**Kick-off: folding hexacopter frame**

Schools, university labs and small survey shops buy six-rotor aircraft parts from our catalogue. Their rigid frames fill a car boot and won't go in a cupboard. We want a bare folding frame with landing gear and power distribution; the customer adds motors, propellers, electronics and battery. Expect 300 a year. It is a middle-priced product, so cost matters.

**Size and mass**
- 850 mm between opposite motors. 15-inch propellers, with at least 25 mm between neighbouring discs.
- Folded, without propellers, it stands by itself on a 500 × 500 mm shelf under 500 mm of headroom.
- Frame at most 1.6 kg; take-off mass up to 5.5 kg, with 1.5 kg of payload.

**Use**
- Arms open and fold by hand, without tools, with the motor leads connected. An opened arm secures itself, without free play. Releasing it takes at most 40 N.
- A broken arm or landing leg can be changed with hand tools.
- Outdoors in dry weather, on grass and hard ground.

**Loads**
- A motor gives 20 N. Proof load is 43 N at any motor, up or down.
- Landings at 3 g at full take-off mass.

**It must accept**
- Motors up to 46 mm in diameter, with M3 holes on 16, 19 or 25 mm circles and three leads each.
- Packs of 4 to 6 cells (14.8 to 22.2 V nominal), up to 76 × 65 mm in section and 2 kg, with an XT90 connector.
- Six 40 A speed controllers, drawing 35 A together in a hover and 103 A in a burst. It also supplies 5 V at 1 A and 12 V at 0.5 A.
- A 100 g flight controller, up to 50 × 45 × 25 mm. At most a third of the rotors' vibration, 70 to 110 Hz, may reach it.

Materials, processes and suppliers are open.

The designer's answer:

**What the brief loads**

Six motors on an 850 mm circle sit 425 mm apart, so 381 mm propellers clear each other by 44 mm. Four cases size the structure:

- Proof: 43 N at a motor, up or down.
- Landing: 5.5 kg × 9.81 × 3 = 162 N, or 40 N a strut on four struts.
- Pack and payload: 3.5 kg, about 35 N.
- Release of an arm by two fingers.

**Getting 850 mm onto a 500 mm shelf**

The fold axes lie 122 mm from the centre, which leaves 303 mm from each axis to its motor.

| Choice | Option | Result at the brief's limits |
|---|---|---|
| Folding | **Down, like an umbrella** | arms hang inside the landing gear |
| | Sideways, level with the plates | an arm turned 90° reaches √(122² + 303²) = 327 mm from the centre: a 650 mm circle |
| | Unplugged arms | 18 motor leads to disconnect |
| Lock | **Sprung wedge** | takes up its own play |
| | Round pin in a hole | 0.1 mm of play, 13 mm from the axis, is 2.3 mm at the motor |
| Sheet and tube | **Phenolic laminate** | light, insulating, moderate cost; only about 7 GPa and 100 MPa |
| | Carbon/epoxy | far stiffer and stronger, but dearer, and its edges conduct |
| | Aluminium | about twice the plate mass |

Folding down sets the height. A hanging motor mount reaches 336.5 mm below its axis. With the lower plate 346 mm up, the axis is at 358 mm and the mount clears the floor by about 21 mm. Two arms hang between pairs of struts; the struts leave 76 mm, and the mount is 43 mm wide.

**A hinge that thrust closes**

Each hinge body stands between two 2 mm plates, 28 mm apart. Proof puts 43 N × 303 mm = 13 N·m on the fold axis, and 43 N × 334 mm = 14.3 N·m on the middle of the hinge's screws. Over 30 mm between the plates' mid-planes the latter is about 480 N in each plate, or 120 N on each of four M2.5 screws.

The arm's socket turns on a 5 mm pin between two 4.5 mm cheeks. When the arm is level, thrust presses the socket's collar on the cheek ends, about 7 mm above the pin. The pin then pulls 13 N·m / 7 mm = 1.9 kN. Half of it, acting about 4.5 mm from cheek to lug, bends the pin to some 410 MPa where it is tapped for its keeper screw; hardened 42CrMo4 bears roughly 900 MPa.

A 4.2 mm bolt across the hinge bears what presses the arm down, about 1 kN at proof. Each lug takes half, 4.35 mm inboard of the cheek's reaction. That bends the bolt to about 400 MPa at its cross hole, against roughly 900 MPa for hardened 42CrMo4.

As the arm rises, cams on the lugs push the bolt back, and a spring returns it onto 8° ledges. Two greased faces with friction 0.1 resist with 0.2, against tan 8° = 0.14, so the wedge holds itself. It has 2 mm of travel left, worth 0.28 mm of lift for tolerance and wear. Two knobs draw it back against 14 N of spring.

The motor leads run through the tube, a 17 × 9 mm slot in the socket's floor, the 9 mm between the lugs, and over the spring's web. They stay connected in both positions.

**Arms and motor seats**

The arm tube is 22 × 1 mm. At the socket's mouth, 268 mm from the motor, proof gives 43 × 268 / 331 mm³ = 35 MPa. A 16 mm tube of the same wall would double the stress and bend 2.7 times as far. Even so, full thrust bends this tube about 5 mm.

Two motor plates and four clamp halves grip each tube. Slots on the diagonals take all three motor patterns. Proof thrust over the 60 mm between clamps gives 35 MPa beside the centre hole.

**Landing gear**

Struts of 15 × 1 mm lean out 21°, for a track of 403 mm. Each foot stands 128 mm outside its root, so 40 N puts 5.2 N·m into the lower plate. The strut sees about 34 MPa at its socket. Skids of 9 × 1 mm carry three foam sleeves each.

**Power and the controller**

An XT90 plug feeds the power board through two 10 AWG leads. The plug's 25 × 17 mm section passes a 36 mm grommet, so plug, leads and board are soldered and tested on the bench. Two fused converters give 5 V and 12 V.

Four silicone balls of 0.9 N/mm carry the tray from the board's corners. With about 115 g on 3.6 N/mm, tray and strap included, it floats at 28 Hz, and passes about a fifth of the vibration at 70 Hz.

**How 300 frames a year are made**

| Pieces | Material | Process | What it asks of the shape |
|---|---|---|---|
| Centre, battery, motor plates, deck, tray | phenolic laminate | routed | flat outlines, rounded inner corners |
| Arm tubes, struts, skids | phenolic laminate | stock tube, sawn | plain ends, one cross hole at most |
| Hinge body | aluminium 6061-T6 | milled, anodised | 4.5 mm corner radii in the channel |
| Arm socket | aluminium 6061-T6 | turned, milled, anodised | round sleeve, lugs cut from the same bar |
| Pin, lock bolt | 42CrMo4 | turned, hardened, ground, plated | simple rounds and flats |
| Lock knobs | aluminium 6061-T6 | turned, anodised | waist for two fingers |
| Spring rod, lock spring | stainless steel 303, 304 | turned; coiled | driver slot in the rod |
| Clamp halves, strut sockets, tees | PA6-GF30 | moulded | draft; slides for the tee's bores |
| Foam sleeves | foam | foamed in a shut mould | bore that leaves two mandrels |
| Power board | FR4 | etched, reflowed | one outline |

Clamp halves, at 7,200 a year, suit moulding well. Strut sockets and tees, at 1,200 each, carry their tools less easily. Standoffs, dampers, grommet, plug, washers and screws are bought.

**Building and mending**

1. Pillars and greased hinges go on the lower plate.
2. Each tube gets its motor mount, then is bonded in its socket, with a cross screw as back-up.
3. Struts are bonded in their sockets. The tees are tightened before the epoxy sets, so the parts align themselves.
4. The upper plate closes the body. The plug goes down through the grommet, and board, tray, deck and battery plate follow.

A broken arm comes off with its pivot pin, as socket and tube together, once its motor leads are undone. A skid slides off its struts together with its tees. Each strut then comes away with its socket, by four screws that a short key reaches between the centre plates.

**Check against the brief**

- Wheelbase and propeller gap: met, 850 mm and 44 mm.
- Folded size: met, 440 × 426 × 425 mm high.
- Mass: met for the frame, 1.4 kg. A 2 kg pack and full payload would leave only 0.6 kg for motors, propellers and electronics, so full payload calls for a lighter pack.
- Tool-free folding, self-locking, leads connected: met by the geometry. Freedom from play after wear: to be tested.
- Release within 40 N: to be tested. I estimate 20 to 35 N after a flight, and only with greased faces; dry, the wedge would jam.
- Proof load: to be tested. Pin, bolt, tube and motor plate hold on paper; the socket's lug roots, at an estimated 185 MPa, decide it.
- 3 g landing: to be tested, and the weakest point. The lower plate sees an estimated 87 MPa at a strut. A skid end sees 27 N × 132.5 mm / 45.4 mm³ = 79 MPa. Both are close to the laminate's 100 MPa, and the skid's end would bend some 15 mm, so the tees may strike the ground. These sums share the load over both skids; if one touches down first and takes it all, the stresses double, past 100 MPa, so that case must be worked out before the laminate is released. If that case or the drop tests fail, these pieces go to carbon/epoxy in the same sizes, with their edges insulated.
- Payload: to be tested. Hung at the middle of the battery plate, under the pack, it gives about 23 MPa and 6 mm of sag in flight, but 70 MPa in a 3 g landing.
- Flight on arms that bend 5 mm: to be tested.
- Motors: met, for all three patterns and 46 mm bodies (23 mm in radius, with 30 mm free to the mount's screw heads), with button-head screws. The tube covers those screws, so the customer takes the plate off to fit the motor, and a shaft end may reach only 4.5 mm below the seat. Whether the buyer accepts that limit is still to be asked.
- Battery: met, with 77 mm between posts and 68 mm under the screw heads.
- Current: the plug is rated 90 A, and 120 A in a burst, against 35 A and 103 A: met. Heating of leads and board, and room for six speed controllers between the plates: to be tested. The converters are rated for 5 V at 1 A and 12 V at 0.5 A; 12 V from a nearly flat four-cell pack is to be tested.
- Controller: room met for 50 × 45 × 25 mm, with a 74 × 52 mm tray and 29 mm above it. Isolation: to be tested.
- Dry outdoor use: to be tested. Hinges and locks are anodised or plated, but dust will stick to their grease; the tests must also set how often to clean and grease them.
- Repair with hand tools: met for screwed parts; a bonded tube is replaced with its socket.
- Price: not costed. Quotes for 300 a year are needed before any mould is ordered.

design.py (build123d, millimetres) builds the pieces and their assembly, and ends with product, the parts list, where each made piece names the folder of its shop programs. Its other words: bodies: what moves as one, the first standing still; joins: how the copies of a body hold; joints: a tree, each at 0 in the pose drawn; after: joints that move first; holds_by: the pair that keeps a setting, or hand, or load; stops: copies that meet at the end of a range; springs: their two ends; cables: drawn only; order: each copy with the way it comes from, and how far; show: about six seconds of the product at work; carries: the load of its use; yearly: how many are made in a year; spec: the ratings, loads, sizes and flows of such a product; tools: tool points with their payload. Part 1 of 2:

FILE: design.py
"""Folding hexacopter frame, the bare kit, standing with its six arms folded."""

import math

from build123d import *


# Layout
WHEELBASE = 850
ARM_ANGLES = range(30, 390, 60)
PIVOT_R = 122                       # centre line to a fold axis
REACH = WHEELBASE / 2 - PIVOT_R     # fold axis to motor axis
RAISED, FOLDED = 90, -2             # an arm's two stops, outward from plumb
HANG = [3, -2, -1, 0.5, -0.5, 5.5]
PLATE_T, SHEET_T = 2, 1.5
LOWER_Z = 346                       # underside of the lower plate
PLATE_GAP = 28
UPPER_Z = LOWER_Z + PLATE_T + PLATE_GAP
TOP_Z = UPPER_Z + PLATE_T
PIVOT_UP = 10                       # fold axis above the lower plate
PIVOT_Z = LOWER_Z + PLATE_T + PIVOT_UP
M3_CLEAR, M25_CLEAR = 3.2, 2.7      # ISO 273 close
M3_FREE, M25_FREE = 3.4, 2.9        # ISO 273 medium, where a pattern must meet another piece's
PITCH = {2: 0.4, 2.5: 0.45, 3: 0.5}
CORNERS = [(-1, -1), (1, -1), (1, 1), (-1, 1)]
STANDING = (Align.CENTER, Align.CENTER, Align.MIN)

# Centre plates
PLATE_D, TAB_W = 220, 29
PLATE_SIDE = [(20, 100, 8), (36, 92, 15), (61, 92, 5)]   # corners (x, y, radius) between two hinge tabs, over a strut
PLATE_END = [(100, 30, 10), (104, 18, 10)]
HINGE_SCREW_R, HINGE_SCREW_Y = (79, 104), 10.75
PILLAR_AT, PILLAR_D = (40, 31), 6
WINDOW_X, WINDOW_SIZE = 44, (36, 38, 9)     # the board's two bulk capacitors hang through their inner ends
LEAD_HOLE_D = 40                    # way for the battery plug and all fourteen power leads through the upper plate
GROMMET_D, GROMMET_BORE, GROMMET_LIP = 46, 36, 2
STRAP_Y, STRAP_SLOT = 43, (46, 4.5)
TIE_X, TIE_SLOT = 84, (20, 3.5)
SWEEP, SWEEP_W = [(-52, -2), (-35, 17), (-8, 29)], 3     # curved slots of the lower plate

# Cover deck, battery plate and their posts
POST_AF, POST_TAP, POST_DRILL = 5, 8, 9.5       # stock M3 standoffs
DECK_POST_AT, DECK_POST_L = (59, 27), 44
DECK_Z = TOP_Z + DECK_POST_L
DECK_EDGE = [(65, 16, 1.5), (65, 32, 3), (43, 32, 2), (40, 29, 2), (15, 29, 2), (12, 32, 2)]
DECK_NOTCH = (61, 12, 2)
DECK_SLOT_AT, DECK_SLOT = (27, 21), (32, 3)
BATTERY_POST_AT, BATTERY_POST_L = (59, 41), 70
BATTERY_Z = LOWER_Z - BATTERY_POST_L - SHEET_T
BATTERY_X, BATTERY_W = (-88, 64), 96
BATTERY_NOTCH = (7, 26, 18)         # depth, half width at the edge and at the root
BATTERY_SLOT_Y, BATTERY_SLOT_W, BATTERY_SLOTS = 19, 3.5, [(-47, 22), (0, 38), (47, 22)]
BATTERY_STRAP_Y, BATTERY_STRAP = 43.5, (90, 3)          # a strap slot along each side

# Power board, dampers and tray
STACK = 45                          # the 45 mm board pattern
SPACER_D, SPACER_L = 6, 5
BOARD_T, BOARD_SIZE, BOARD_LOBE = 1.6, (78, 58), 7
BOARD_Z = TOP_Z + SPACER_L
DAMPER_AT, DAMPER_GAP = (40.5, 25), 7
DAMPER_D, DAMPER_SEAT, DAMPER_NECK, DAMPER_CAP = 11.5, 7.5, 6.5, (10, 1.8)
DAMPER_BORE, DAMPER_WALL, DAMPER_LIP = 5, 0.7, 0.4      # 0.9 N/mm each in Shore 30: a 100 g controller floats at 28 Hz, under the rotors' 70 to 110
TRAY_Z = BOARD_Z + BOARD_T + DAMPER_GAP
TRAY_SIZE, TRAY_LOBE = (74, 52), 5.5
TRAY_SLOT_X, TRAY_SLOT = 29, (22, 5)
TRAY_HOLE_PITCH, TRAY_HOLE = (17, 34), (11, 8)

# Battery inlet: an XT90 plug lying between the plates, over the battery plate's notch and clear of the pack
INLET_X, INLET_BODY, INLET_R = -92, (22, 25, 17), 2     # it passes the grommet, so board, leads and plug go in and come out as one
INLET_UP, INLET_TAP, INLET_SCREW_Y = 10.5, 5, 8
INLET_MOUTH, INLET_DEPTH, INLET_PITCH = (19, 8.5, 1), 11, 11
INLET_PIN_D, INLET_CUP = 4.5, (6, 6)
INLET_Z = LOWER_Z + PLATE_T + INLET_UP
INLET_WAY = 90.5                    # along the lower plate, from under the grommet
LEAD_D, LEAD_BEND, LEAD_BOW = 5.2, 18, 7        # 10 AWG, silicone

# Hinge body: x outward and z up from the fold axis
HINGE_W, CHANNEL_W, CHANNEL_R = 26, 17, 4.5
NOSE = 5.5                          # fold axis to both stop faces, and to the socket's collar
BODY_LOW, BODY_HIGH = -PIVOT_UP, PLATE_GAP - PIVOT_UP
BODY_REAR, BODY_FRONT = -46.5, -14
CHEEK_TOP, HORN_TOP, CHEEK_R = 12, 14, 3.2
SCALLOP = [(-21.5, BODY_HIGH, 0), (-24, 13, CHEEK_R), (-37, 13, CHEEK_R), (-39.5, BODY_HIGH, 0)]
HOLLOW = [(BODY_REAR, 9.5, 0), (-40.5, 7, CHEEK_R), (-40.5, 0, CHEEK_R), (BODY_REAR, -2.5, 0)]
CHEEK_WINDOW_AT, CHEEK_WINDOW = (-20.5, -0.5), (11, 3.5)
FLOOR_T = 3
WEB_X, WEB_TOP = (-35, -31), 10.5   # seat of the lock spring; the motor leads pass over it
HINGE_TAP, HINGE_DRILL = 5, 6
LEAD_IN = 0.3
FORK_FLARE = (1, 0.5)               # lead-in for the lugs and their washers: length, and width a side

# Pivot and lock: thrust seats the socket's collar on the cheeks, and the bolt bears what presses the arm down.
# Pin, washers, bolt, slots, cams and ledges are greased with PTFE grease (friction 0.1).
PIN_HOLE, PIN_PLAY = 5, 0.04
PIN_D, PIN_HEAD, PIN_LEAD = PIN_HOLE - PIN_PLAY, (6.5, 0.8), (1, 0.4)
PIN_L = HINGE_W - 0.1               # the keeper screw nips the cheeks, then seats on the pin's end at 0.6 N m
PIN_TAP, PIN_DRILL = 7, 8           # for the keeper screw
PIN_KEY, PIN_KEY_DEPTH, PIN_PILOT = 2.5, 2.5, (2.6, 3.3)        # a hexagon key holds the pin against the keeper's torque
WASHER_T, SHIM, WAVE = 0.5, (5, 8), (5.3, 10)       # one each side of the lugs, stuck in its seat with grease before they enter the fork
WAVE_SPARE = 0.2                    # what is left of the washer's wave; it is drawn flat
BOLT_X, BOLT_Z, LOCK_TRAVEL = -11.5, 6, 6
BOLT_D, BOLT_LAND, LAND_Y = 4.2, 1.8, (4, 9)    # it bears on flats: its back in the slots, and a sloping land on each ledge
SLOT_PLAY, SLOT_R = 0.1, 1.3
SLOT_W = BOLT_D / 2 + BOLT_LAND + SLOT_PLAY
BOLT_FLAT, BOLT_FLAT_W = 1.5, 6     # spring seat, from the bolt's axis
BOLT_TAP, BOLT_DRILL = 4.7, 5.7
KNOB_D, KNOB_L, KNOB_PLAY = 8, 8.3, 0.2
KNOB_WAIST, KNOB_WAIST_AT, KNOB_WAIST_R = 6.2, 3.7, 1.5
KNOB_BORE, KNOB_PILOT, KNOB_CBORE = BOLT_D + 0.1, 1, (5, 3)
BOLT_L = HINGE_W + 2 * (KNOB_PLAY + KNOB_PILOT)
ROD_D, ROD_L, ROD_HOLE = 3, 25, 3.2
ROD_TIP, ROD_RELIEF, ROD_SLOT = (2, 3.4), (1.4, 1), (1, 1)
SPRING_WIRE, SPRING_D, SPRING_COILS, SPRING_FREE = 0.6, 4.8, 14, 24.5    # 9 N locked, 14 N drawn back
SPRING_L = BOLT_X - BOLT_FLAT - WEB_X[1]

# Arm socket: z along the tube from the fold axis, x outward from the tube's axis
ARM_D, TUBE_WALL = 22, 1            # the tubes come ground, up to 0.05 under size
BOND = 0.1                          # room for the epoxy that holds arm tubes and struts in their sockets, on the diameter
ARM_OFFSET = 2                      # tube axis outside the fold axis
SOCKET_D, SOCKET_BORE, SOCKET_END, SOCKET_FLOOR = 25, ARM_D + BOND, -35, -8.5
COLLAR_D, COLLAR_L, BEAD_L = 26, 3, 2.2
LUG_SIDE, LUG_GAP = 0.2, 9
LUG_W = CHANNEL_W - 2 * LUG_SIDE
SHIM_SEAT, WAVE_SEAT = (SHIM[1] + 0.2, WASHER_T - LUG_SIDE), (WAVE[1] + 0.2, WASHER_T + WAVE_SPARE - LUG_SIDE)      # diameter and depth
LUG_END, LUG_NOSE, LUG_HEEL, LUG_R = 9.2, 15.3, 6, 2
LUG_ROOT_R = 3                      # thrust pulls on the lugs' heels, so these blend into the collar, between the cheeks
WEDGE, WEDGE_SPARE = 8, 2           # self-locking, and drawn with 20 to 35 N after a flight; with all play taken up the bolt has this far to go, 0.28 of lift for tolerance and wear
LOCK_PLAY = SLOT_PLAY / 2 + 1.5 * PIN_PLAY      # of bolt and pivot, at the ledge
WEDGE_MEET = WEDGE_SPARE + LOCK_PLAY / math.tan(math.radians(WEDGE))       # where the lands first touch
LEAD_SLOT_L = 17                    # way for the motor leads
CROSS_Z, SPOT_D, SPOT_DEPTH = -21.5, 6, 0.4
LEDGE_Z = -BOLT_X + WEDGE_MEET
LEDGE_X = BOLT_Z - ARM_OFFSET - BOLT_LAND / math.cos(math.radians(WEDGE))

# Motor mount; its slots take M3 motor bases of 16, 19 and 25 mm spacing
MOTOR_SCREW_AT = (14, 30)
MOTOR_EDGE = [(18.5, 10.5, 2), (21.5, 13.5, 2), (21.5, 33.5, 3), (10.5, 33.5, 2), (7, 30, 2)]
MOTOR_HOLE_D, MOTOR_SLOT_R = 9, (8, 14.5)
CLAMP_W, CLAMP_T, CLAMP_H, CLAMP_GAP = 34, 5.6, 13.5, 0.8
ARM_L = 327.5
DRAFT, PIN_DRAFT, BORE_DRAFT = 1.5, 0.7, 0.5

# Landing gear
STRUT_D, SKID_D, SKID_L = 15, 9, 438
STRUT_AT, SPLAY = (45.5, 73), 21    # where a strut's axis meets the lower plate; its lean
FLANGE, FLANGE_T, FLANGE_SCREW_AT = (35, 35, 3), 4, (13.25, 12.5)
INSERT_HOLE, INSERT_L = 4, 4
BOSS_W, BOSS_R, BOSS_L, BOSS_BLEND = 22, 8.5, 22, 1
BOSS_BORE, BOSS_LEAD = STRUT_D + BOND, 0.6
STRUT_SEAT, STRUT_PIN = 5.5, 11.5   # down the strut's axis from the plate: its end, its cross screw
SLEEVE_D, SLEEVE_L, SLEEVE_BORE = 23, 44, SKID_D - 1
SLEEVE_GROOVE_AT, SLEEVE_GROOVE, SLEEVE_EDGE = 7.7, (4.4, 1.6, 2), 1.2
SLEEVE_LEAD = (2.5, 1)              # length, and width a side
SKID_Z = SLEEVE_D / 2
LEG_L = (LOWER_Z - SKID_Z) / math.cos(math.radians(SPLAY))
TEE_L, TEE_D, TEE_STEM_D, TEE_H, TEE_SEAT = 40, 13, 18, 26.5, 11
TEE_EAR_D, TEE_EAR_T, TEE_EAR_BLEND = 6.4, 8, 1.6
TEE_EAR_AT = (11.6, TEE_H - TEE_EAR_D / 2)
TEE_SLIT, TEE_LEAD = 0.4, 0.6       # the ears shut on the sawn slit, so 0.2 N m leaves only 50 MPa at their roots
TEE_SKID_BORE, TEE_STRUT_BORE = SKID_D - 0.1, STRUT_D + 0.1     # the ears close on the skid first, then on the strut
TEE_HOLE_Z, TEE_HOLE_D, TEE_BLEND = 8, 3.5, 1.5
STRUT_L = round(LEG_L - STRUT_SEAT - TEE_SEAT, 1)
PLUG_HEAD, PLUG_L, PLUG_BORE = 1, 7, 3.5
PLUG_BARBS, PLUG_BARB = (2, 4.5), (2, 0.3)          # where they start; length and bite
SLEEVE_AT = SKID_L / 2 + PLUG_HEAD - SLEEVE_L / 2


def turned(x, y, angle):
    a = math.radians(angle)
    return x * math.cos(a) - y * math.sin(a), x * math.sin(a) + y * math.cos(a)


def four(at):
    return [(sx * at[0], sy * at[1]) for sx, sy in CORNERS]


def all_round(quarter):
    """The corners of an outline that is symmetric about both axes, from those of its first quarter."""
    half = quarter + [(-x, y, r) for x, y, r in reversed(quarter)]
    return half + [(-x, -y, r) for x, y, r in half]


def outline(corners, plane=Plane.XY):
    """A sketch through corners (x, y, radius)."""
    with BuildSketch() as sketch:
        with BuildLine():
            Polyline([c[:2] for c in corners], close=True)
        make_face()
        for x, y, r in corners:
            if r:
                fillet(sketch.vertices().sort_by_distance((x, y, 0))[0], r)
    return plane * sketch.sketch


def profile(points):
    """Half a section (radius, z), to revolve about Z."""
    return outline([(*p, 0)[:3] for p in points], Plane.XZ)


def tapped(d, tap, drill, at, way):
    """A blind tapped hole with its countersink and the drill's point, to subtract."""
    core = (d - PITCH[d]) / 2
    with BuildPart() as hole:
        revolve(profile([(0, 0), (d / 2 + 0.15, 0), (d / 2, 0.15), (d / 2, tap), (core, tap), (core, drill), (0, drill + 0.6 * core)]), Axis.Z)
    return Plane(at, z_dir=way) * hole.part


HINGE_HOLES = [turned(r, s * HINGE_SCREW_Y, a) for a in ARM_ANGLES for r in HINGE_SCREW_R for s in (-1, 1)]
FLANGE_HOLES = [(x + dx, y + dy) for x, y in four(STRUT_AT) for dx, dy in four(FLANGE_SCREW_AT)]
INLET_FEET = [(0, -INLET_SCREW_Y), (0, INLET_SCREW_Y)]
INLET_HOLES = [(INLET_X + x, y) for x, y in INLET_FEET]
STACK_HOLES = four((STACK / 2, STACK / 2))
TABS = [(*turned(PLATE_D / 2, s * TAB_W / 2, 30), 2) for s in (-1, 1)]
PLATE_OUTLINE = all_round(PLATE_END[::-1] + TABS + PLATE_SIDE[::-1] + [(TAB_W / 2, PLATE_D / 2, 2)])


def make_upper_plate():
    with BuildPart() as plate:
        extrude(outline(PLATE_OUTLINE), PLATE_T, dir=(0, 0, 1))
        with BuildSketch():
            Circle(LEAD_HOLE_D / 2)
            with GridLocations(2 * WINDOW_X, 0, 2, 1):
                RectangleRounded(*WINDOW_SIZE)
            with GridLocations(0, 2 * STRAP_Y, 1, 2):
                SlotOverall(*STRAP_SLOT)
            with GridLocations(2 * TIE_X, 0, 2, 1):
                SlotOverall(*TIE_SLOT, rotation=90)
        extrude(amount=PLATE_T, mode=Mode.SUBTRACT)
        with Locations(*HINGE_HOLES):
            Hole(M25_FREE / 2)
        with Locations(*four(PILLAR_AT), *four(DECK_POST_AT), *STACK_HOLES):
            Hole(M3_FREE / 2)
    return plate.part


def make_lower_plate():
    with BuildPart() as plate:
        extrude(outline(PLATE_OUTLINE), PLATE_T, dir=(0, 0, 1))
        with BuildSketch():
            for side in (-1, 1):
                SlotArc(Edge.make_three_point_arc(*[(side * x, side * y) for x, y in SWEEP]), SWEEP_W)
        extrude(amount=PLATE_T, mode=Mode.SUBTRACT)
        with Locations(*HINGE_HOLES):
            Hole(M25_FREE / 2)
        with Locations(*four(PILLAR_AT), *four(BATTERY_POST_AT), *FLANGE_HOLES, *INLET_HOLES):
            Hole(M3_FREE / 2)
    return plate.part


def make_cover_deck():
    with BuildPart() as deck:
        extrude(outline(all_round([DECK_NOTCH] + DECK_EDGE)), SHEET_T, dir=(0, 0, 1))
        with BuildSketch():
            with Locations(*four(DECK_SLOT_AT)):
                SlotOverall(*DECK_SLOT)
        extrude(amount=SHEET_T, mode=Mode.SUBTRACT)
        with Locations(*four(DECK_POST_AT)):
            Hole(M3_FREE / 2)
    return deck.part


def make_battery_plate():
    (left, right), (depth, mouth, root) = BATTERY_X, BATTERY_NOTCH
    half = [(right, BATTERY_W / 2, 3), (left, BATTERY_W / 2, 3), (left, mouth, 2), (left + depth, root, 3)]
    with BuildPart() as plate:
        extrude(outline(half + [(x, -y, r) for x, y, r in reversed(half)]), SHEET_T, dir=(0, 0, 1))
        with BuildSketch():
            for x, length in BATTERY_SLOTS:
                with Locations((x, -BATTERY_SLOT_Y), (x, BATTERY_SLOT_Y)):
                    SlotOverall(length, BATTERY_SLOT_W)
            with GridLocations(0, 2 * BATTERY_STRAP_Y, 1, 2):
                SlotOverall(*BATTERY_STRAP)
        extrude(amount=SHEET_T, mode=Mode.SUBTRACT)
        with Locations(*four(BATTERY_POST_AT)):
            Hole(M3_FREE / 2)
    return plate.part


def lobed(size, lobe):
    """A rectangle with a lobe and a hole for a damper at each corner."""
    with BuildSketch() as sketch:
        Rectangle(*size)
        with Locations(*four(DAMPER_AT)):
            Circle(lobe)
        fillet([v for v in sketch.vertices() if min(abs(abs(v.X) - size[0] / 2), abs(abs(v.Y) - size[1] / 2)) < 1e-6], 3)
        with Locations(*four(DAMPER_AT)):
            Circle(DAMPER_NECK / 2, mode=Mode.SUBTRACT)
    return sketch.sketch


def make_tray():
    with BuildPart() as tray:
        extrude(lobed(TRAY_SIZE, TRAY_LOBE), SHEET_T)
        with BuildSketch():
            with GridLocations(2 * TRAY_SLOT_X, 0, 2, 1):
                SlotOverall(*TRAY_SLOT, rotation=90)
            with GridLocations(*TRAY_HOLE_PITCH, 3, 2):
                SlotOverall(*TRAY_HOLE)
        extrude(amount=SHEET_T, mode=Mode.SUBTRACT)
    return tray.part


def make_power_board():
    with BuildPart() as board:
        extrude(lobed(BOARD_SIZE, BOARD_LOBE), BOARD_T)
        with Locations(*STACK_HOLES):
            Hole(M3_CLEAR / 2)
    return board.part


def make_damper():
    seat, (cap_d, cap_h) = DAMPER_GAP / 2, DAMPER_CAP
    neck, top = seat + SHEET_T, seat + SHEET_T + cap_h
    with BuildPart() as damper:
        with BuildSketch(Plane.XZ):
            with BuildLine():
                ThreePointArc((DAMPER_SEAT / 2, -seat), (DAMPER_D / 2, 0), (DAMPER_SEAT / 2, seat))
                ThreePointArc((DAMPER_BORE / 2, DAMPER_LIP - seat), (DAMPER_D / 2 - DAMPER_WALL, 0), (DAMPER_BORE / 2, seat - DAMPER_LIP))
                for s in (-1, 1):
                    Polyline([(r, s * z) for r, z in [(DAMPER_SEAT / 2, seat), (DAMPER_NECK / 2, seat), (DAMPER_NECK / 2, neck), (cap_d / 2, neck)]])
                    RadiusArc((cap_d / 2, s * neck), (cap_d / 2 - cap_h, s * top), -s * cap_h)
                    Polyline((cap_d / 2 - cap_h, s * top), (DAMPER_BORE / 2, s * top), (DAMPER_BORE / 2, s * (seat - DAMPER_LIP)))
            make_face()
        revolve(axis=Axis.Z)
    return damper.part


def post(length, round_d=0):
    with BuildPart() as part:
        with BuildSketch():
            if round_d:
                Circle(round_d / 2)
            else:
                RegularPolygon(POST_AF / 2, 6, major_radius=False)
        extrude(amount=length)
        for z, way in ((0, 1), (length, -1)):
            add(tapped(3, POST_TAP, POST_DRILL, (0, 0, z), (0, 0, way)), mode=Mode.SUBTRACT)
    return part.part


def make_deck_post():
    return post(DECK_POST_L)


def make_battery_post():
    return post(BATTERY_POST_L)


def make_pillar():
    return post(PLATE_GAP, PILLAR_D)


def make_board_spacer():
    with BuildPart() as spacer:
        with BuildSketch():
            Circle(SPACER_D / 2)
        extrude(amount=SPACER_L)
        Hole(3 / 2)
    return spacer.part


def underside(x):
    """The cheek's lower stop face, on which the collar of a folded arm lies."""
    return x * math.tan(math.radians(FOLDED)) - NOSE / math.cos(math.radians(FOLDED))


CHEEK = [(BODY_REAR, BODY_LOW, 0), (BODY_FRONT, BODY_LOW, 0), (BODY_FRONT, underside(BODY_FRONT), CHEEK_R), (NOSE, underside(NOSE), NOSE + 1), (NOSE, HORN_TOP, 1.5), (1, HORN_TOP, 2),
         (-2, CHEEK_TOP, CHEEK_R), (BODY_FRONT, CHEEK_TOP, CHEEK_R), (BODY_FRONT, BODY_HIGH, 0), *SCALLOP, (BODY_REAR, BODY_HIGH, 0), *HOLLOW]
BODY_HOLES = [(r - PIVOT_R, s * HINGE_SCREW_Y) for r in HINGE_SCREW_R for s in (-1, 1)]


def cheek_slots():
    """The lock bolt's slot and the window under it."""
    with BuildSketch() as slots:
        with Locations((BOLT_X - LOCK_TRAVEL / 2, BOLT_Z - (BOLT_D / 2 - BOLT_LAND) / 2)):
            RectangleRounded(LOCK_TRAVEL + BOLT_D, SLOT_W, SLOT_R)
        with Locations(CHEEK_WINDOW_AT):
            SlotOverall(*CHEEK_WINDOW)
    return Plane.XZ * slots.sketch


FLARE = [(NOSE - FORK_FLARE[0], CHANNEL_W / 2), (NOSE + FORK_FLARE[0], CHANNEL_W / 2 + 2 * FORK_FLARE[1])]


def make_hinge_body():
    pocket = 2 * -BODY_REAR
    with BuildPart() as body:
        extrude(outline(CHEEK, Plane.XZ), HINGE_W / 2, both=True)
        with BuildSketch(Plane.XY.offset(BODY_LOW + FLOOR_T)):
            with Locations((WEB_X[0] - pocket / 2, 0), (WEB_X[1] + pocket / 2, 0)):
                RectangleRounded(pocket, CHANNEL_W, CHANNEL_R)
        extrude(amount=PLATE_GAP, mode=Mode.SUBTRACT)
        with BuildSketch(Plane.XY.offset(WEB_TOP)):
            Rectangle(pocket, CHANNEL_W)
        extrude(amount=PLATE_GAP, mode=Mode.SUBTRACT)
        extrude(outline([(x, y, 0) for x, y in FLARE] + [(x, -y, 0) for x, y in reversed(FLARE)]), PLATE_GAP, both=True, mode=Mode.SUBTRACT)
        extrude(cheek_slots(), HINGE_W, both=True, mode=Mode.SUBTRACT)
        with Locations(Plane.XZ.offset(HINGE_W / 2), Plane.ZX.offset(HINGE_W / 2)):
            CounterSinkHole(PIN_HOLE / 2, PIN_HOLE / 2 + LEAD_IN / 2, HINGE_W / 2, 90)
        with Locations(Plane((WEB_X[1], 0, BOLT_Z), z_dir=(1, 0, 0))):
            Hole(ROD_HOLE / 2, WEB_X[1] - WEB_X[0])
        for x, y in BODY_HOLES:
            for z, way in ((BODY_LOW, 1), (BODY_HIGH, -1)):
                add(tapped(2.5, HINGE_TAP, HINGE_DRILL, (x, y, z), (0, 0, way)), mode=Mode.SUBTRACT)
    return body.part


def ledge(z):
    return LEDGE_X - (z - LEDGE_Z) * math.tan(math.radians(WEDGE))


# The lug: its foot in the collar, the flat end, the ledge that the bolt locks on, the nose, a cam that pushes the bolt back, and the heel with its root
LUG = [(-COLLAR_D / 2, -NOSE, 0), (-COLLAR_D / 2, SOCKET_FLOOR, 0), (COLLAR_D / 2, SOCKET_FLOOR, 0), (COLLAR_D / 2, LUG_END, 0), (ledge(LUG_END), LUG_END, LUG_R), (ledge(LUG_NOSE), LUG_NOSE, 0.3),
       (ledge(LUG_NOSE) - 2.5, LUG_NOSE, 3), (-ARM_OFFSET - NOSE, LUG_HEEL, 6), (-ARM_OFFSET - NOSE, -NOSE, LUG_ROOT_R)]
STEP = (COLLAR_D - SOCKET_D) / 2
SOCKET_SKIN = [(COLLAR_D / 2 - LEAD_IN, SOCKET_END), (COLLAR_D / 2, SOCKET_END + LEAD_IN), (COLLAR_D / 2, SOCKET_END + BEAD_L - STEP), (SOCKET_D / 2, SOCKET_END + BEAD_L + STEP),
               (SOCKET_D / 2, -NOSE - COLLAR_L - STEP), (COLLAR_D / 2, -NOSE - COLLAR_L + STEP), (COLLAR_D / 2, -NOSE)]


def make_arm_socket():
    bore = SOCKET_BORE / 2
    with BuildPart() as lugs:
        extrude(outline(LUG, Plane.XZ), LUG_W / 2, both=True)
        Cylinder(SOCKET_D / 2, 2 * LUG_NOSE + 2, mode=Mode.INTERSECT)
        Box(COLLAR_D, LUG_GAP, 2 * LUG_NOSE + 2, mode=Mode.SUBTRACT)
        with Locations(Plane((-ARM_OFFSET, 0, 0), z_dir=(0, 1, 0))):
            Hole(PIN_HOLE / 2)
        for side, (seat_d, depth) in ((1, SHIM_SEAT), (-1, WAVE_SEAT)):
            with Locations(Plane((-ARM_OFFSET, side * LUG_W / 2, 0), z_dir=(0, side, 0))):
                Hole(seat_d / 2, depth)
    with BuildPart() as socket:
        revolve(profile([(0, SOCKET_FLOOR), (bore, SOCKET_FLOOR), (bore, SOCKET_END + 0.5), (bore + 0.5, SOCKET_END), *SOCKET_SKIN, (0, -NOSE)]), Axis.Z)
        add(lugs.part)
        with BuildSketch(Plane.XY.offset(SOCKET_FLOOR)):
            SlotOverall(LEAD_SLOT_L, LUG_GAP)
        extrude(amount=-NOSE - SOCKET_FLOOR, mode=Mode.SUBTRACT)
        with Locations(*[Plane((s * SOCKET_D / 2, 0, CROSS_Z), z_dir=(s, 0, 0)) for s in (-1, 1)]):
            CounterBoreHole(M25_CLEAR / 2, SPOT_D / 2, SPOT_DEPTH, SOCKET_D / 2)
    return socket.part


def make_pivot_pin():
    r, (head_d, head_h), (lead_l, lead_w), (pilot_d, pilot_l) = PIN_D / 2, PIN_HEAD, PIN_LEAD, PIN_PILOT
    with BuildPart() as pin:
        revolve(profile([(0, -PIN_L), (r - lead_w, -PIN_L), (r, lead_l - PIN_L), (r, 0), (head_d / 2, 0), (head_d / 2, head_h - LEAD_IN), (head_d / 2 - LEAD_IN, head_h),
                         (pilot_d / 2, head_h), (pilot_d / 2, head_h - pilot_l), (0, head_h - pilot_l - 0.3 * pilot_d)]), Axis.Z)
        with BuildSketch(Plane.XY.offset(head_h)):
            RegularPolygon(PIN_KEY / 2, 6, major_radius=False)
        extrude(amount=-PIN_KEY_DEPTH, mode=Mode.SUBTRACT)
        add(tapped(3, PIN_TAP, PIN_DRILL, (0, 0, -PIN_L), (0, 0, 1)), mode=Mode.SUBTRACT)
    return pin.part


def make_lock_bolt():
    """Its flat back faces -Y, the lands +Y, the spring seat -X."""
    r, end, (inner, outer) = BOLT_D / 2, BOLT_L / 2, LAND_Y
    with BuildPart() as bolt:
        revolve(profile([(0, -end), (r - 0.2, -end), (r, 0.4 - end), (r, end - 0.4), (r - 0.2, end), (0, end)]), Axis.Z)
        with Locations((-BOLT_FLAT - r, 0, 0)):
            Box(BOLT_D, BOLT_D, BOLT_FLAT_W, mode=Mode.SUBTRACT)
        with Locations((0, -BOLT_LAND - r, 0)):
            Box(BOLT_D, BOLT_D, BOLT_L, mode=Mode.SUBTRACT)
        with Locations(Rot(0, 0, -WEDGE)):
            with Locations(*[(0, BOLT_LAND + r, s * (inner + outer) / 2) for s in (-1, 1)]):
                Box(BOLT_D, BOLT_D, outer - inner, mode=Mode.SUBTRACT)
        with Locations(Plane.YZ):
            Hole(ROD_TIP[0] / 2)
        for s in (-1, 1):
            add(tapped(2.5, BOLT_TAP, BOLT_DRILL, (0, 0, s * end), (0, 0, -s)), mode=Mode.SUBTRACT)
    return bolt.part


def make_lock_knob():
    r = KNOB_D / 2
    with BuildPart() as knob:
        revolve(profile([(0, 0), (r - LEAD_IN, 0), (r, LEAD_IN), (r, KNOB_L - LEAD_IN), (r - LEAD_IN, KNOB_L), (0, KNOB_L)]), Axis.Z)
        with Locations((0, 0, KNOB_WAIST_AT)):
            Torus(KNOB_WAIST / 2 + KNOB_WAIST_R, KNOB_WAIST_R, mode=Mode.SUBTRACT)
        with Locations((0, 0, KNOB_L)):
            CounterBoreHole(M25_CLEAR / 2, KNOB_CBORE[0] / 2, KNOB_CBORE[1])
        Hole(KNOB_BORE / 2, KNOB_PILOT)
    return knob.part


def make_spring_rod():
    r, (tip_d, tip_l), (relief_d, relief_l) = ROD_D / 2, ROD_TIP, ROD_RELIEF
    with BuildPart() as rod:
        revolve(profile([(0, -ROD_L), (r, -ROD_L), (r, 0), (relief_d / 2, 0), (relief_d / 2, relief_l), (tip_d / 2, relief_l), (tip_d / 2, tip_l - LEAD_IN), (tip_d / 2 - LEAD_IN, tip_l), (0, tip_l)]), Axis.Z)
        with Locations((0, 0, -ROD_L)):
            Box(ROD_D + 1, ROD_SLOT[0], 2 * ROD_SLOT[1], mode=Mode.SUBTRACT)
    return rod.part


def tube(d, length, wall=TUBE_WALL, hole=None):
    with BuildPart() as part:
        with BuildSketch():
            Circle(d / 2)
            Circle(d / 2 - wall, mode=Mode.SUBTRACT)
        extrude(amount=length)
        if hole:
            with Locations(Plane((0, 0, hole[0]), z_dir=(1, 0, 0))):
                Hole(hole[1] / 2)
    return part.part


def make_lock_spring():
    """The room that the coils take"""
    return tube(SPRING_D, SPRING_L, SPRING_WIRE)


ARM_HOLE = (ARM_L - (SOCKET_FLOOR - CROSS_Z), M25_CLEAR)       # place and size
STRUT_HOLE = (STRUT_L - (STRUT_PIN - STRUT_SEAT), M25_FREE)


def make_arm_tube():
    return tube(ARM_D, ARM_L, hole=ARM_HOLE)


def make_strut():
    return tube(STRUT_D, STRUT_L, hole=STRUT_HOLE)


def make_skid():
    return tube(SKID_D, SKID_L)


def make_motor_plate():
    inner, outer = MOTOR_SLOT_R
    with BuildPart() as plate:
        extrude(outline(all_round(MOTOR_EDGE)), PLATE_T, dir=(0, 0, 1))
        with BuildSketch():
            Circle(MOTOR_HOLE_D / 2)
            with PolarLocations((inner + outer) / 2, 4, start_angle=45):
                SlotCenterToCenter(outer - inner, M3_CLEAR)
        extrude(amount=PLATE_T, mode=Mode.SUBTRACT)
        with Locations(*four(MOTOR_SCREW_AT)):
            Hole(M3_FREE / 2)
    return plate.part


def clamp_holes():
    with BuildPart() as holes:
        with GridLocations(2 * MOTOR_SCREW_AT[0], 0, 2, 1):
            Cone(M3_CLEAR / 2 + CLAMP_H * math.tan(math.radians(PIN_DRAFT)), M3_CLEAR / 2, CLAMP_H, align=STANDING)
    return holes.part


def make_clamp_half():
    """The tube lies along Y; the flat back, at z = CLAMP_H, carries a motor plate."""
    with BuildPart() as clamp:
        with BuildSketch(Plane.XY.offset(CLAMP_GAP / 2)):
            Rectangle(CLAMP_W, CLAMP_T)
        extrude(amount=CLAMP_H - CLAMP_GAP / 2, taper=PIN_DRAFT)
        with Locations(Plane.XZ):
            Hole(ARM_D / 2)
        add(clamp_holes(), mode=Mode.SUBTRACT)
    return clamp.part


FLANGE_PLANE = Plane.XY.rotated((SPLAY, 0, 0))      # the lower plate's underside, seen from a strut


def socket_throat():
    """The opening from the flange's face down to the strut's seat."""
    bore = STRUT_D / 2 - TUBE_WALL
    return revolve(profile([(0, -STRUT_SEAT), (bore - 0.3, -STRUT_SEAT), (bore, STRUT_SEAT), (0, STRUT_SEAT)]), Axis.Z, mode=Mode.PRIVATE)


def make_strut_socket(machined=True):
    """Z is the strut's axis; the flange leans by the splay."""
    width, depth, corner = FLANGE
    lean, taper = math.tan(math.radians(SPLAY)), math.tan(math.radians(DRAFT))
    mouth = BOSS_BORE / 2 + (BOSS_L - BOSS_LEAD - STRUT_SEAT) * math.tan(math.radians(BORE_DRAFT))
    with BuildPart() as socket:
        with BuildSketch(Plane.XY.offset(-BOSS_L)):
            RectangleRounded(BOSS_W, BOSS_W, BOSS_R)
        extrude(amount=BOSS_L + BOSS_W * lean, taper=-DRAFT)
        split(bisect_by=FLANGE_PLANE, keep=Keep.BOTTOM)
        with BuildSketch(FLANGE_PLANE):
            with Locations((0, FLANGE_T * lean / 2)):
                RectangleRounded(width, depth, corner)
        with BuildSketch(FLANGE_PLANE.offset(-FLANGE_T)):
            with Locations((0, -FLANGE_T * lean / 2)):
                RectangleRounded(width - 3 * FLANGE_T * taper, depth - 3 * FLANGE_T * taper, corner)
        loft()
        under = socket.faces().filter_by(FLANGE_PLANE).sort_by(Axis.Z)[0]
        fillet(under.inner_wires()[0].edges(), BOSS_BLEND)
        revolve(profile([(0, -BOSS_L), (mouth + BOSS_LEAD, -BOSS_L), (mouth, BOSS_LEAD - BOSS_L), (BOSS_BORE / 2, -STRUT_SEAT), (0, -STRUT_SEAT)]), Axis.Z, mode=Mode.SUBTRACT)
        add(socket_throat(), mode=Mode.SUBTRACT)
        if machined:
            with Locations(FLANGE_PLANE):
                with Locations(*four(FLANGE_SCREW_AT)):
                    CounterSinkHole(INSERT_HOLE / 2, INSERT_HOLE / 2 + LEAD_IN, FLANGE_T + 0.1, 90)
            with Locations(Plane((0, 0, -STRUT_PIN), z_dir=(1, 0, 0))):
                Hole(2.5 / 2)
    return socket.part


TEE_STEM = [(0, -2), (TEE_D / 2 - 1, -2), (TEE_STEM_D / 2, TEE_D / 2 + 1, 12), (TEE_STEM_D / 2, TEE_H), (0, TEE_H)]
TEE_BORE = [(0, 0), (SKID_D / 2 - 0.5, 0), (STRUT_D / 2 - 1.1, TEE_D / 2), (STRUT_D / 2 - 1, TEE_SEAT), (TEE_STRUT_BORE / 2, TEE_SEAT), (TEE_STRUT_BORE / 2, TEE_H - TEE_LEAD),
            (TEE_STRUT_BORE / 2 + TEE_LEAD, TEE_H), (0, TEE_H)]


def skid_bore(side):
    """One half of the skid's bore in a tee, with its lead-in."""
    r, end = TEE_SKID_BORE / 2, TEE_L / 2
    return Rot(0, 90 * side, 0) * revolve(profile([(0, 0), (r, 0), (r, end - 2 * TEE_LEAD), (r + TEE_LEAD, end), (0, end)]), Axis.Z, mode=Mode.PRIVATE)


def tee_ears():
    """Both ears, blended into the stem beside and below them."""
    r, (x, z) = TEE_EAR_D / 2, TEE_EAR_AT
    root, low = math.sqrt(TEE_STEM_D ** 2 - TEE_EAR_T ** 2) / 2, z - r - TEE_EAR_BLEND - 0.1
    with BuildPart() as ears:
        with BuildSketch(Plane.XY.offset(low)) as plan:
            Circle(TEE_STEM_D / 2)
            Rectangle(TEE_L, TEE_EAR_T)
            fillet([v for v in plan.vertices() if abs(abs(v.X) - root) < 1e-6], TEE_EAR_BLEND)
        extrude(amount=TEE_H - low)
        with BuildSketch(Plane.XZ) as side:
            with Locations((0, z)):
                SlotCenterToCenter(2 * x, TEE_EAR_D)
            with Locations((0, (low + z) / 2)):
                Rectangle(2 * root, z - low)
            fillet([v for v in side.vertices() if abs(abs(v.X) - root) + abs(v.Y - z + r) < 1e-6], TEE_EAR_BLEND)
        extrude(amount=TEE_STEM_D, both=True, mode=Mode.INTERSECT)
    return ears.part


def make_tee(machined=True):
    """The skid lies along X, the strut along Z. The slit runs down into the skid's bore, so the ears close both."""
    with BuildPart() as tee:
        Cylinder(TEE_D / 2, TEE_L, rotation=(0, 90, 0))
        revolve(profile(TEE_STEM), Axis.Z)
        fillet(tee.edges().filter_by(GeomType.BSPLINE), TEE_BLEND)
        add(tee_ears())
        add([skid_bore(side) for side in (-1, 1)], mode=Mode.SUBTRACT)
        revolve(profile(TEE_BORE), Axis.Z, mode=Mode.SUBTRACT)
        with Locations(Plane.XZ):
            with Locations(*[(s * TEE_EAR_AT[0], TEE_EAR_AT[1]) for s in (-1, 1)]):
                Hole(M25_CLEAR / 2)
            with Locations((0, TEE_HOLE_Z)):
                Hole(TEE_HOLE_D / 2)
        if machined:
            Box(TEE_L, TEE_SLIT, TEE_H, align=STANDING, mode=Mode.SUBTRACT)
    return tee.part


def make_foam_sleeve():
    r, end, (mouth, root, depth) = SLEEVE_D / 2, SLEEVE_L / 2, SLEEVE_GROOVE
    half = [(r, SLEEVE_GROOVE_AT - mouth / 2, 1), (r - depth, SLEEVE_GROOVE_AT - root / 2, 0.5), (r - depth, SLEEVE_GROOVE_AT + root / 2, 0.5), (r, SLEEVE_GROOVE_AT + mouth / 2, 1),
            (r, end, SLEEVE_EDGE), (SLEEVE_BORE / 2 + SLEEVE_LEAD[1], end, 0), (SLEEVE_BORE / 2, end - SLEEVE_LEAD[0], 0)]
    with BuildPart() as sleeve:
        revolve(profile(half + [(x, -z, f) for x, z, f in reversed(half)]), Axis.Z)
    return sleeve.part


def make_skid_plug():
    stem, (length, bite) = SKID_D / 2 - TUBE_WALL + 0.1, PLUG_BARB
    barbs = [p for z in PLUG_BARBS for p in ((stem, bite - z), (stem + bite, -z), (stem, bite - z - length))]
    with BuildPart() as plug:
        revolve(profile([(0, PLUG_HEAD), (SKID_D / 2, PLUG_HEAD, 0.6), (SKID_D / 2, 0), (stem, 0), *barbs, (stem - 0.5, -PLUG_L), (PLUG_BORE / 2, -PLUG_L), (PLUG_BORE / 2 - 0.2, -0.5), (0, -0.5)]), Axis.Z)
    return plug.part


# Standard parts
CAP_HEAD = {2.5: (4.5, 2.5, 2)}                     # diameter, height, key
BUTTON_HEAD = {2.5: (4.7, 1.4, 1.5), 3: (5.7, 1.65, 2)}
KEEPER_FLANGE, KEEPER_L = (6.9, 0.7), 6             # ISO 7380-2
NUT = {2.5: (5, 2), 3: (5.5, 2.4)}                  # across flats, height
NUT_COLLAR = (4.7, 4, 2.75)                         # of an M2.5 lock nut, round the nylon ring: diameters, and the whole height


def make_screw(d, length, cap=False):
    head_d, head_h, key = (CAP_HEAD if cap else BUTTON_HEAD)[d]
    r, end = head_d / 2, 0.12 * d
    with BuildPart() as screw:
        with BuildSketch(Plane.XZ):
            with BuildLine():
                rim, top = ((r, head_h - 0.25), (r - 0.25, head_h)) if cap else ((r, 0.15 * head_h), (key * 0.62, head_h))
                Polyline(top, (0, head_h), (0, -length), (d / 2 - end, -length), (d / 2, end - length), (d / 2, 0), (r, 0), rim)
                RadiusArc(rim, top, -r)
            make_face()
        revolve(axis=Axis.Z)
        with BuildSketch(Plane.XY.offset(head_h)):
            RegularPolygon(key / 2, 6, major_radius=False)
        extrude(amount=-0.57 * head_h, mode=Mode.SUBTRACT)
    return screw.part


def make_keeper():
    with BuildPart() as keeper:
        add(make_screw(3, KEEPER_L))
        Cylinder(KEEPER_FLANGE[0] / 2, KEEPER_FLANGE[1], align=STANDING)
    return keeper.part


def make_nut(d, locking=False):
    (flats, height), (foot, crown, top) = NUT[d], NUT_COLLAR
    with BuildPart() as nut:
        with BuildSketch():
            RegularPolygon(flats / 2, 6, major_radius=False)
        extrude(amount=height)
        revolve(profile([(d / 2, 0), (flats / 2, 0), (flats, height / 2), (flats / 2, height), (d / 2, height)]), Axis.Z, mode=Mode.INTERSECT)
        if locking:
            revolve(profile([(d / 2, height), (foot / 2, height), (crown / 2, top), (d / 2, top)]), Axis.Z)
    return nut.part


def make_washer(bore, d):
    return tube(d, WASHER_T, (d - bore) / 2)


def make_insert():
    with BuildPart() as insert:
        revolve(profile([(1.5, 0), (1.5, -INSERT_L), (INSERT_HOLE / 2, -INSERT_L), (INSERT_HOLE / 2, 0)]), Axis.Z)
    return insert.part


def make_grommet():
    bore, groove, rim, top = GROMMET_BORE / 2, LEAD_HOLE_D / 2, GROMMET_D / 2, PLATE_T + GROMMET_LIP
    with BuildPart() as grommet:
        revolve(profile([(bore, -GROMMET_LIP, 1), (rim, -GROMMET_LIP, 1.5), (rim, 0), (groove, 0), (groove, PLATE_T), (rim, PLATE_T), (rim, top, 1.5), (bore, top, 1)]), Axis.Z)
    return grommet.part


def make_inlet():
    length, width, height = INLET_BODY
    mouth, back = (Plane((s * length / 2, 0, INLET_UP), (0, 1, 0), (1, 0, 0)) for s in (-1, 1))
    with BuildPart() as inlet:
        with BuildSketch():
            RectangleRounded(length, width, INLET_R)
        extrude(amount=height)
        with BuildSketch(mouth):
            RectangleRounded(*INLET_MOUTH)
            with GridLocations(INLET_PITCH, 0, 2, 1):
                Circle(INLET_PIN_D / 2, mode=Mode.SUBTRACT)
        extrude(amount=INLET_DEPTH, mode=Mode.SUBTRACT)
        with BuildSketch(back):
            with GridLocations(INLET_PITCH, 0, 2, 1):
                Circle(INLET_CUP[0] / 2)
        extrude(amount=INLET_CUP[1])
        with Locations(*INLET_FEET):
            Cylinder(3 / 2, INLET_TAP, align=STANDING, mode=Mode.SUBTRACT)
    return inlet.part

# Places
FLIP, TO_X, TO_Y = Rot(180, 0, 0), Rot(0, 90, 0), Rot(-90, 0, 0)
HINGES = [Rot(0, 0, a) * Pos(PIVOT_R, 0, PIVOT_Z) for a in ARM_ANGLES]
ARMS = [h * Rot(0, -hang, 0) * Pos(ARM_OFFSET, 0, 0) for h, hang in zip(HINGES, HANG)]
BOLTS = [h * Pos(BOLT_X, 0, BOLT_Z) for h in HINGES]
KNOBS = [b * side * TO_Y * Pos(0, 0, HINGE_W / 2 + KNOB_PLAY) for b in BOLTS for side in (Rot(), FLIP)]
MOUNTS = [a * Pos(0, 0, -REACH) * Rot(0, 90, 0) * Rot(0, 0, 90) for a in ARMS]      # z outward, y along the tube
MOUNT_SIDES = [m * side for m in MOUNTS for side in (Rot(), Rot(0, 180, 0))]
LEGS = [Rot(0, 0, a) * Pos(0, -STRUT_AT[1], LOWER_Z) * Rot(-SPLAY, 0, 0) for a in (0, 180)]     # z up the struts
STRUTS = [leg * Pos(s * STRUT_AT[0], 0, 0) for leg in LEGS for s in (-1, 1)]
TEES = [s * Pos(0, 0, -LEG_L) for s in STRUTS]
SKIDS = [leg * Pos(0, 0, -LEG_L) * TO_X for leg in LEGS]
EARS = [t * Pos(s * TEE_EAR_AT[0], 0, TEE_EAR_AT[1]) * Rot(90, 0, 0) for t in TEES for s in (-1, 1)]
MOUNT_HALF = CLAMP_H + PLATE_T
SPOT_X = SOCKET_D / 2 - SPOT_DEPTH
BOSS_X = BOSS_W / 2 + (BOSS_L - STRUT_PIN + 1) * math.tan(math.radians(DRAFT))

if __name__ == "__main__":
    hinge_body, arm_socket, pivot_pin, lock_bolt, lock_knob = make_hinge_body(), make_arm_socket(), make_pivot_pin(), make_lock_bolt(), make_lock_knob()
    spring_rod, lock_spring, arm_tube, motor_plate, clamp_half = make_spring_rod(), make_lock_spring(), make_arm_tube(), make_motor_plate(), make_clamp_half()
    strut_socket, strut, tee, skid, foam_sleeve, skid_plug = make_strut_socket(), make_strut(), make_tee(), make_skid(), make_foam_sleeve(), make_skid_plug()
    deck_post, battery_post, pillar, board_spacer, damper = make_deck_post(), make_battery_post(), make_pillar(), make_board_spacer(), make_damper()
    cap_6, cap_8, cap_12 = (make_screw(2.5, length, cap=True) for length in (6, 8, 12))
    small_6, small_22, small_30 = (make_screw(2.5, length) for length in (6, 22, 30))
    button_6, button_8, button_12, button_35 = (make_screw(3, length) for length in (6, 8, 12, 35))
    small_nut, nut, insert = make_nut(2.5, locking=True), make_nut(3), make_insert()
    keeper, shim, wave_washer = make_keeper(), make_washer(*SHIM), make_washer(*WAVE)
    assembly = Compound(children=[
        Pos(0, 0, LOWER_Z) * make_lower_plate(),  # Lower plate-1
        Pos(0, 0, UPPER_Z) * make_upper_plate(),  # Upper plate-1
        Pos(0, 0, DECK_Z) * make_cover_deck(),  # Cover deck-1
        Pos(0, 0, BATTERY_Z) * make_battery_plate(),  # Battery plate-1
        Pos(0, 0, BOARD_Z) * make_power_board(),  # Power board-1
        Pos(0, 0, TRAY_Z) * make_tray(),  # Tray-1
        Pos(INLET_X, 0, LOWER_Z + PLATE_T) * make_inlet(),  # Battery plug-1
        Pos(0, 0, UPPER_Z) * make_grommet(),  # Lead grommet-1
        *[Pos(x, y, LOWER_Z) * FLIP * button_6 for x, y in INLET_HOLES],  # Plug screw
        *[Pos(x, y, TRAY_Z - DAMPER_GAP / 2) * damper for x, y in four(DAMPER_AT)],  # Damper
        *[Pos(x, y, TOP_Z) * board_spacer for x, y in STACK_HOLES],  # Board spacer
        *[Pos(x, y, UPPER_Z) * FLIP * button_12 for x, y in STACK_HOLES],  # Board screw
        *[Pos(x, y, BOARD_Z + BOARD_T) * nut for x, y in STACK_HOLES],  # Board nut
        *[Pos(x, y, LOWER_Z + PLATE_T) * pillar for x, y in four(PILLAR_AT)],  # Pillar
        *[Pos(x, y, TOP_Z) * deck_post for x, y in four(DECK_POST_AT)],  # Deck post
        *[Pos(x, y, BATTERY_Z + SHEET_T) * battery_post for x, y in four(BATTERY_POST_AT)],  # Battery post
        *[Pos(x, y, z) * way * button_8 for at, low, high in ((PILLAR_AT, LOWER_Z, TOP_Z), (DECK_POST_AT, UPPER_Z, DECK_Z + SHEET_T), (BATTERY_POST_AT, BATTERY_Z, LOWER_Z + PLATE_T))
          for z, way in ((low, FLIP), (high, Rot())) for x, y in four(at)],  # Post screw
        *[h * hinge_body for h in HINGES],  # Hinge body
        *[Pos(x, y, TOP_Z) * cap_6 for x, y in HINGE_HOLES],  # Upper hinge screw
        *[Pos(x, y, LOWER_Z) * FLIP * small_6 for x, y in HINGE_HOLES],  # Lower hinge screw
        *[h * TO_Y * Pos(0, 0, HINGE_W / 2) * pivot_pin for h in HINGES],  # Pivot pin
        *[h * FLIP * TO_Y * Pos(0, 0, HINGE_W / 2) * keeper for h in HINGES],  # Pivot screw
        *[h * TO_Y * Pos(0, 0, LUG_W / 2 - SHIM_SEAT[1]) * shim for h in HINGES],  # Pivot shim
        *[h * FLIP * TO_Y * Pos(0, 0, LUG_W / 2 - WAVE_SEAT[1]) * wave_washer for h in HINGES],  # Wave washer
        *[b * TO_Y * lock_bolt for b in BOLTS],  # Lock bolt
        *[b * Pos(-BOLT_FLAT, 0, 0) * TO_X * spring_rod for b in BOLTS],  # Spring rod
        *[h * Pos(WEB_X[1], 0, BOLT_Z) * TO_X * lock_spring for h in HINGES],  # Lock spring
        *[k * lock_knob for k in KNOBS],  # Lock knob
        *[k * Pos(0, 0, KNOB_L - KNOB_CBORE[1]) * cap_8 for k in KNOBS],  # Knob screw
        *[a * arm_socket for a in ARMS],  # Arm socket
        *[a * Pos(0, 0, SOCKET_FLOOR - ARM_L) * arm_tube for a in ARMS],  # Arm tube
        *[a * Pos(SPOT_X, 0, CROSS_Z) * TO_X * small_30 for a in ARMS],  # Tube screw
        *[a * Pos(-SPOT_X, 0, CROSS_Z) * TO_X * FLIP * small_nut for a in ARMS],  # Tube nut
        *[m * Pos(0, s * MOTOR_SCREW_AT[1], 0) * clamp_half for m in MOUNT_SIDES for s in (-1, 1)],  # Clamp half
        *[m * Pos(0, 0, CLAMP_H) * motor_plate for m in MOUNT_SIDES],  # Motor plate
        *[m * Pos(x, y, MOUNT_HALF) * button_35 for m in MOUNTS for x, y in four(MOTOR_SCREW_AT)],  # Mount screw
        *[m * Pos(x, y, -MOUNT_HALF) * FLIP * nut for m in MOUNTS for x, y in four(MOTOR_SCREW_AT)],  # Mount nut
        *[s * strut_socket for s in STRUTS],  # Strut socket
        *[s * FLANGE_PLANE.location * Pos(x, y, 0) * insert for s in STRUTS for x, y in four(FLANGE_SCREW_AT)],  # Flange insert
        *[Pos(x, y, LOWER_Z + PLATE_T) * button_6 for x, y in FLANGE_HOLES],  # Flange screw
        *[s * Pos(0, 0, -STRUT_SEAT - STRUT_L) * strut for s in STRUTS],  # Strut
        *[s * Rot(0, 0, 180 * k) * Pos(BOSS_X, 0, -STRUT_PIN) * TO_X * small_22 for k, s in enumerate(STRUTS)],  # Strut screw
        *[t * tee for t in TEES],  # Tee
        *[e * Pos(0, 0, TEE_EAR_T / 2) * cap_12 for e in EARS],  # Tee screw
        *[e * FLIP * Pos(0, 0, TEE_EAR_T / 2) * Rot(0, 0, 30) * small_nut for e in EARS],  # Tee nut
        *[s * Pos(0, 0, -SKID_L / 2) * skid for s in SKIDS],  # Skid
        *[s * Pos(0, 0, k * SLEEVE_AT) * foam_sleeve for s in SKIDS for k in (-1, 0, 1)],  # Foam sleeve
        *[s * end * Pos(0, 0, SKID_L / 2) * skid_plug for s in SKIDS for end in (FLIP, Rot())],  # Skid plug
    ])

CARBON, BLACK, NYLON, DARK, BRIGHT = "#2c2e30 plastic", "#121214 anodised", "#242628 plastic", "blackened steel", "stainless steel"
UP, DOWN = [0, 0, 1], [0, 0, -1]
NUMBERS = range(1, len(ARM_ANGLES) + 1)
CUP_X = INLET_X + INLET_BODY[0] / 2 + INLET_CUP[1]
LEAD_WAY = [(CUP_X, 0, INLET_Z, [1, 0, 0]), ((CUP_X - LEAD_BEND) / 2, LEAD_BOW, INLET_Z, [1, 0, 0]), (-LEAD_BEND, 0, INLET_Z, [1, 0, 0]), (0, 0, INLET_Z + LEAD_BEND, UP), (0, 0, BOARD_Z, UP)]


def made(name, material, finish, **more):
    return {name: {"folder": name.lower().replace(" ", "_"), "material": material, "finish": finish, **more}}


def bought(name, size, finish, **more):
    return {name: {"bought": size, "finish": finish, **more}}


def m3(start, end, male=False):
    return {"male": male, "d": 3, "pitch": PITCH[3], "from": start, "to": end}


def standoff(name, kind, length, material, finish):
    return bought(name, f"{kind} standoff M3 x {length}, tapped at both ends", finish, material=material, threads=[m3([0, 0, 0], [0, 0, POST_TAP]), m3([0, 0, length], [0, 0, length - POST_TAP])])


def copies(name, group=1, each=1):
    """The copies of a piece that belong to one arm, leg or set."""
    return [f"{name}-{(group - 1) * each + k + 1}" for k in range(each)]


def point(place, *at):
    return [round(v, 3) for v in (place * Pos(*at)).position]


def way(place, *along):
    return [round(v, 6) for v in (place * Pos(*along)).position - place.position]


def put(names, side, travel):
    return {"put": [names] if isinstance(names, str) else names, "from": side, "travel": travel}


def hinge_steps(n):
    hinge, knobs, screws = HINGES[n - 1], copies("Lock knob", n, 2), copies("Knob screw", n, 2)
    left, right = way(hinge, 0, 1, 0), way(hinge, 0, -1, 0)
    return [{"group": f"socket {n}", "steps": [{"put": [f"Arm socket-{n}"]}, put(f"Pivot shim-{n}", left, 5), put(f"Wave washer-{n}", right, 5)]},
            {"group": f"hinge {n}", "steps": [
        {"put": [f"Hinge body-{n}"]}, put(f"Lock bolt-{n}", left, 35), put(knobs[0], left, 10), put(screws[0], left, 15), put(knobs[1], right, 10), put(screws[1], right, 15),
        put(f"Lock spring-{n}", UP, 25), put(f"Spring rod-{n}", way(hinge, -1, 0, 0), 45),
        put(f"@socket {n}", way(ARMS[n - 1], 1, 0, 0), 40), put(f"Pivot pin-{n}", left, 30), put(f"Pivot screw-{n}", right, 10)]},
        put(f"@hinge {n}", way(hinge, 1, 0, 0), 50), put(copies("Lower hinge screw", n, 4), DOWN, 35)]


def boom_steps(n):
    face, back = way(MOUNTS[n - 1], 0, 0, 1), way(MOUNTS[n - 1], 0, 0, -1)
    clamps, plates = copies("Clamp half", n, 4), copies("Motor plate", n, 2)
    return [{"group": f"boom {n}", "steps": [
        {"put": plates[1:]}, put(clamps[2:], face, 20), put(f"Arm tube-{n}", face, 30), put(clamps[:2], face, 20), put(plates[0], face, 10),
        put(copies("Mount screw", n, 4), face, 40), put(copies("Mount nut", n, 4), back, 10)]},
        put(f"@boom {n}", way(ARMS[n - 1], 0, 0, -1), 35), put(f"Tube screw-{n}", face, 35), put(f"Tube nut-{n}", back, 10)]


def leg_steps(n):
    """The lower plate places the sockets, these the struts, and the struts the tees; the ears are tightened last, before the epoxy sets."""
    leg = LEGS[n - 1]
    left, right, down, out, inward = (way(leg, *v) for v in ((-1, 0, 0), (1, 0, 0), (0, 0, -1), (0, -1, 0), (0, 1, 0)))
    sleeves, tees, plugs = copies("Foam sleeve", n, 3), copies("Tee", n, 2), copies("Skid plug", n, 2)
    half, steps = SKID_L / 2 + SLEEVE_L, []
    for k, side in ((2 * n - 1, right), (2 * n, left)):
        steps += [{"group": f"leg {k}", "steps": [{"put": [f"Strut socket-{k}"]}, put(copies("Flange insert", k, 4), UP, 10), put(f"Strut-{k}", down, 25), put(f"Strut screw-{k}", side, 25)]}]
    return steps + [
        put(f"@leg {2 * n - 1}", DOWN, 20), put(f"@leg {2 * n}", DOWN, 20), put(copies("Flange screw", n, 8), UP, 10),
        {"group": f"skid {n}", "steps": [
            {"put": [f"Skid-{n}"]}, put(plugs[0], left, 10), put(plugs[1], right, 10), put(sleeves[1], left, half), put(tees[0], left, half), put(tees[1], right, half),
            put(sleeves[0], left, 50), put(sleeves[2], right, 50)]},
        put(f"@skid {n}", down, 25), put(copies("Tee screw", n, 4), out, 20), put(copies("Tee nut", n, 4), inward, 10)]


def post_screws(row):
    return copies("Post screw", row, 4)


# Supply: the builder's 4 to 6 cell pack, 22.2 V, with an XT90-S anti-spark socket, through the battery plug and two 10 AWG leads to J1 of the power board; 35 A in a hover, 103 A in a burst.
# The leads are soldered to plug and board on the bench. Two 470 uF low-ESR aluminium electrolytics under the board damp the plug-in surge.
# Rails: pack voltage to six pad pairs J2 to J7 for 40 A speed controllers, whose 14 AWG leads drop straight through the grommet;
# behind a 2 A fuse each, 5 V 1 A on J8 (JST SH, 4 pins) for the flight controller and 12 V 0.5 A on J9 (PicoBlade, 2 pins); the pack's voltage signal on J10 (JST SH, 2 pins).
# J2 to J10 are empty as sold: the bare kit has no motor, sensor or switch. The motors' rail has no fuse, as in other multirotors; pulling the plug stops everything.
# Each arm keeps a way for three motor leads: tube, socket floor, between the lugs, over the web.
product = {
    "name": "Folding hexacopter frame",
    "yearly": 300,
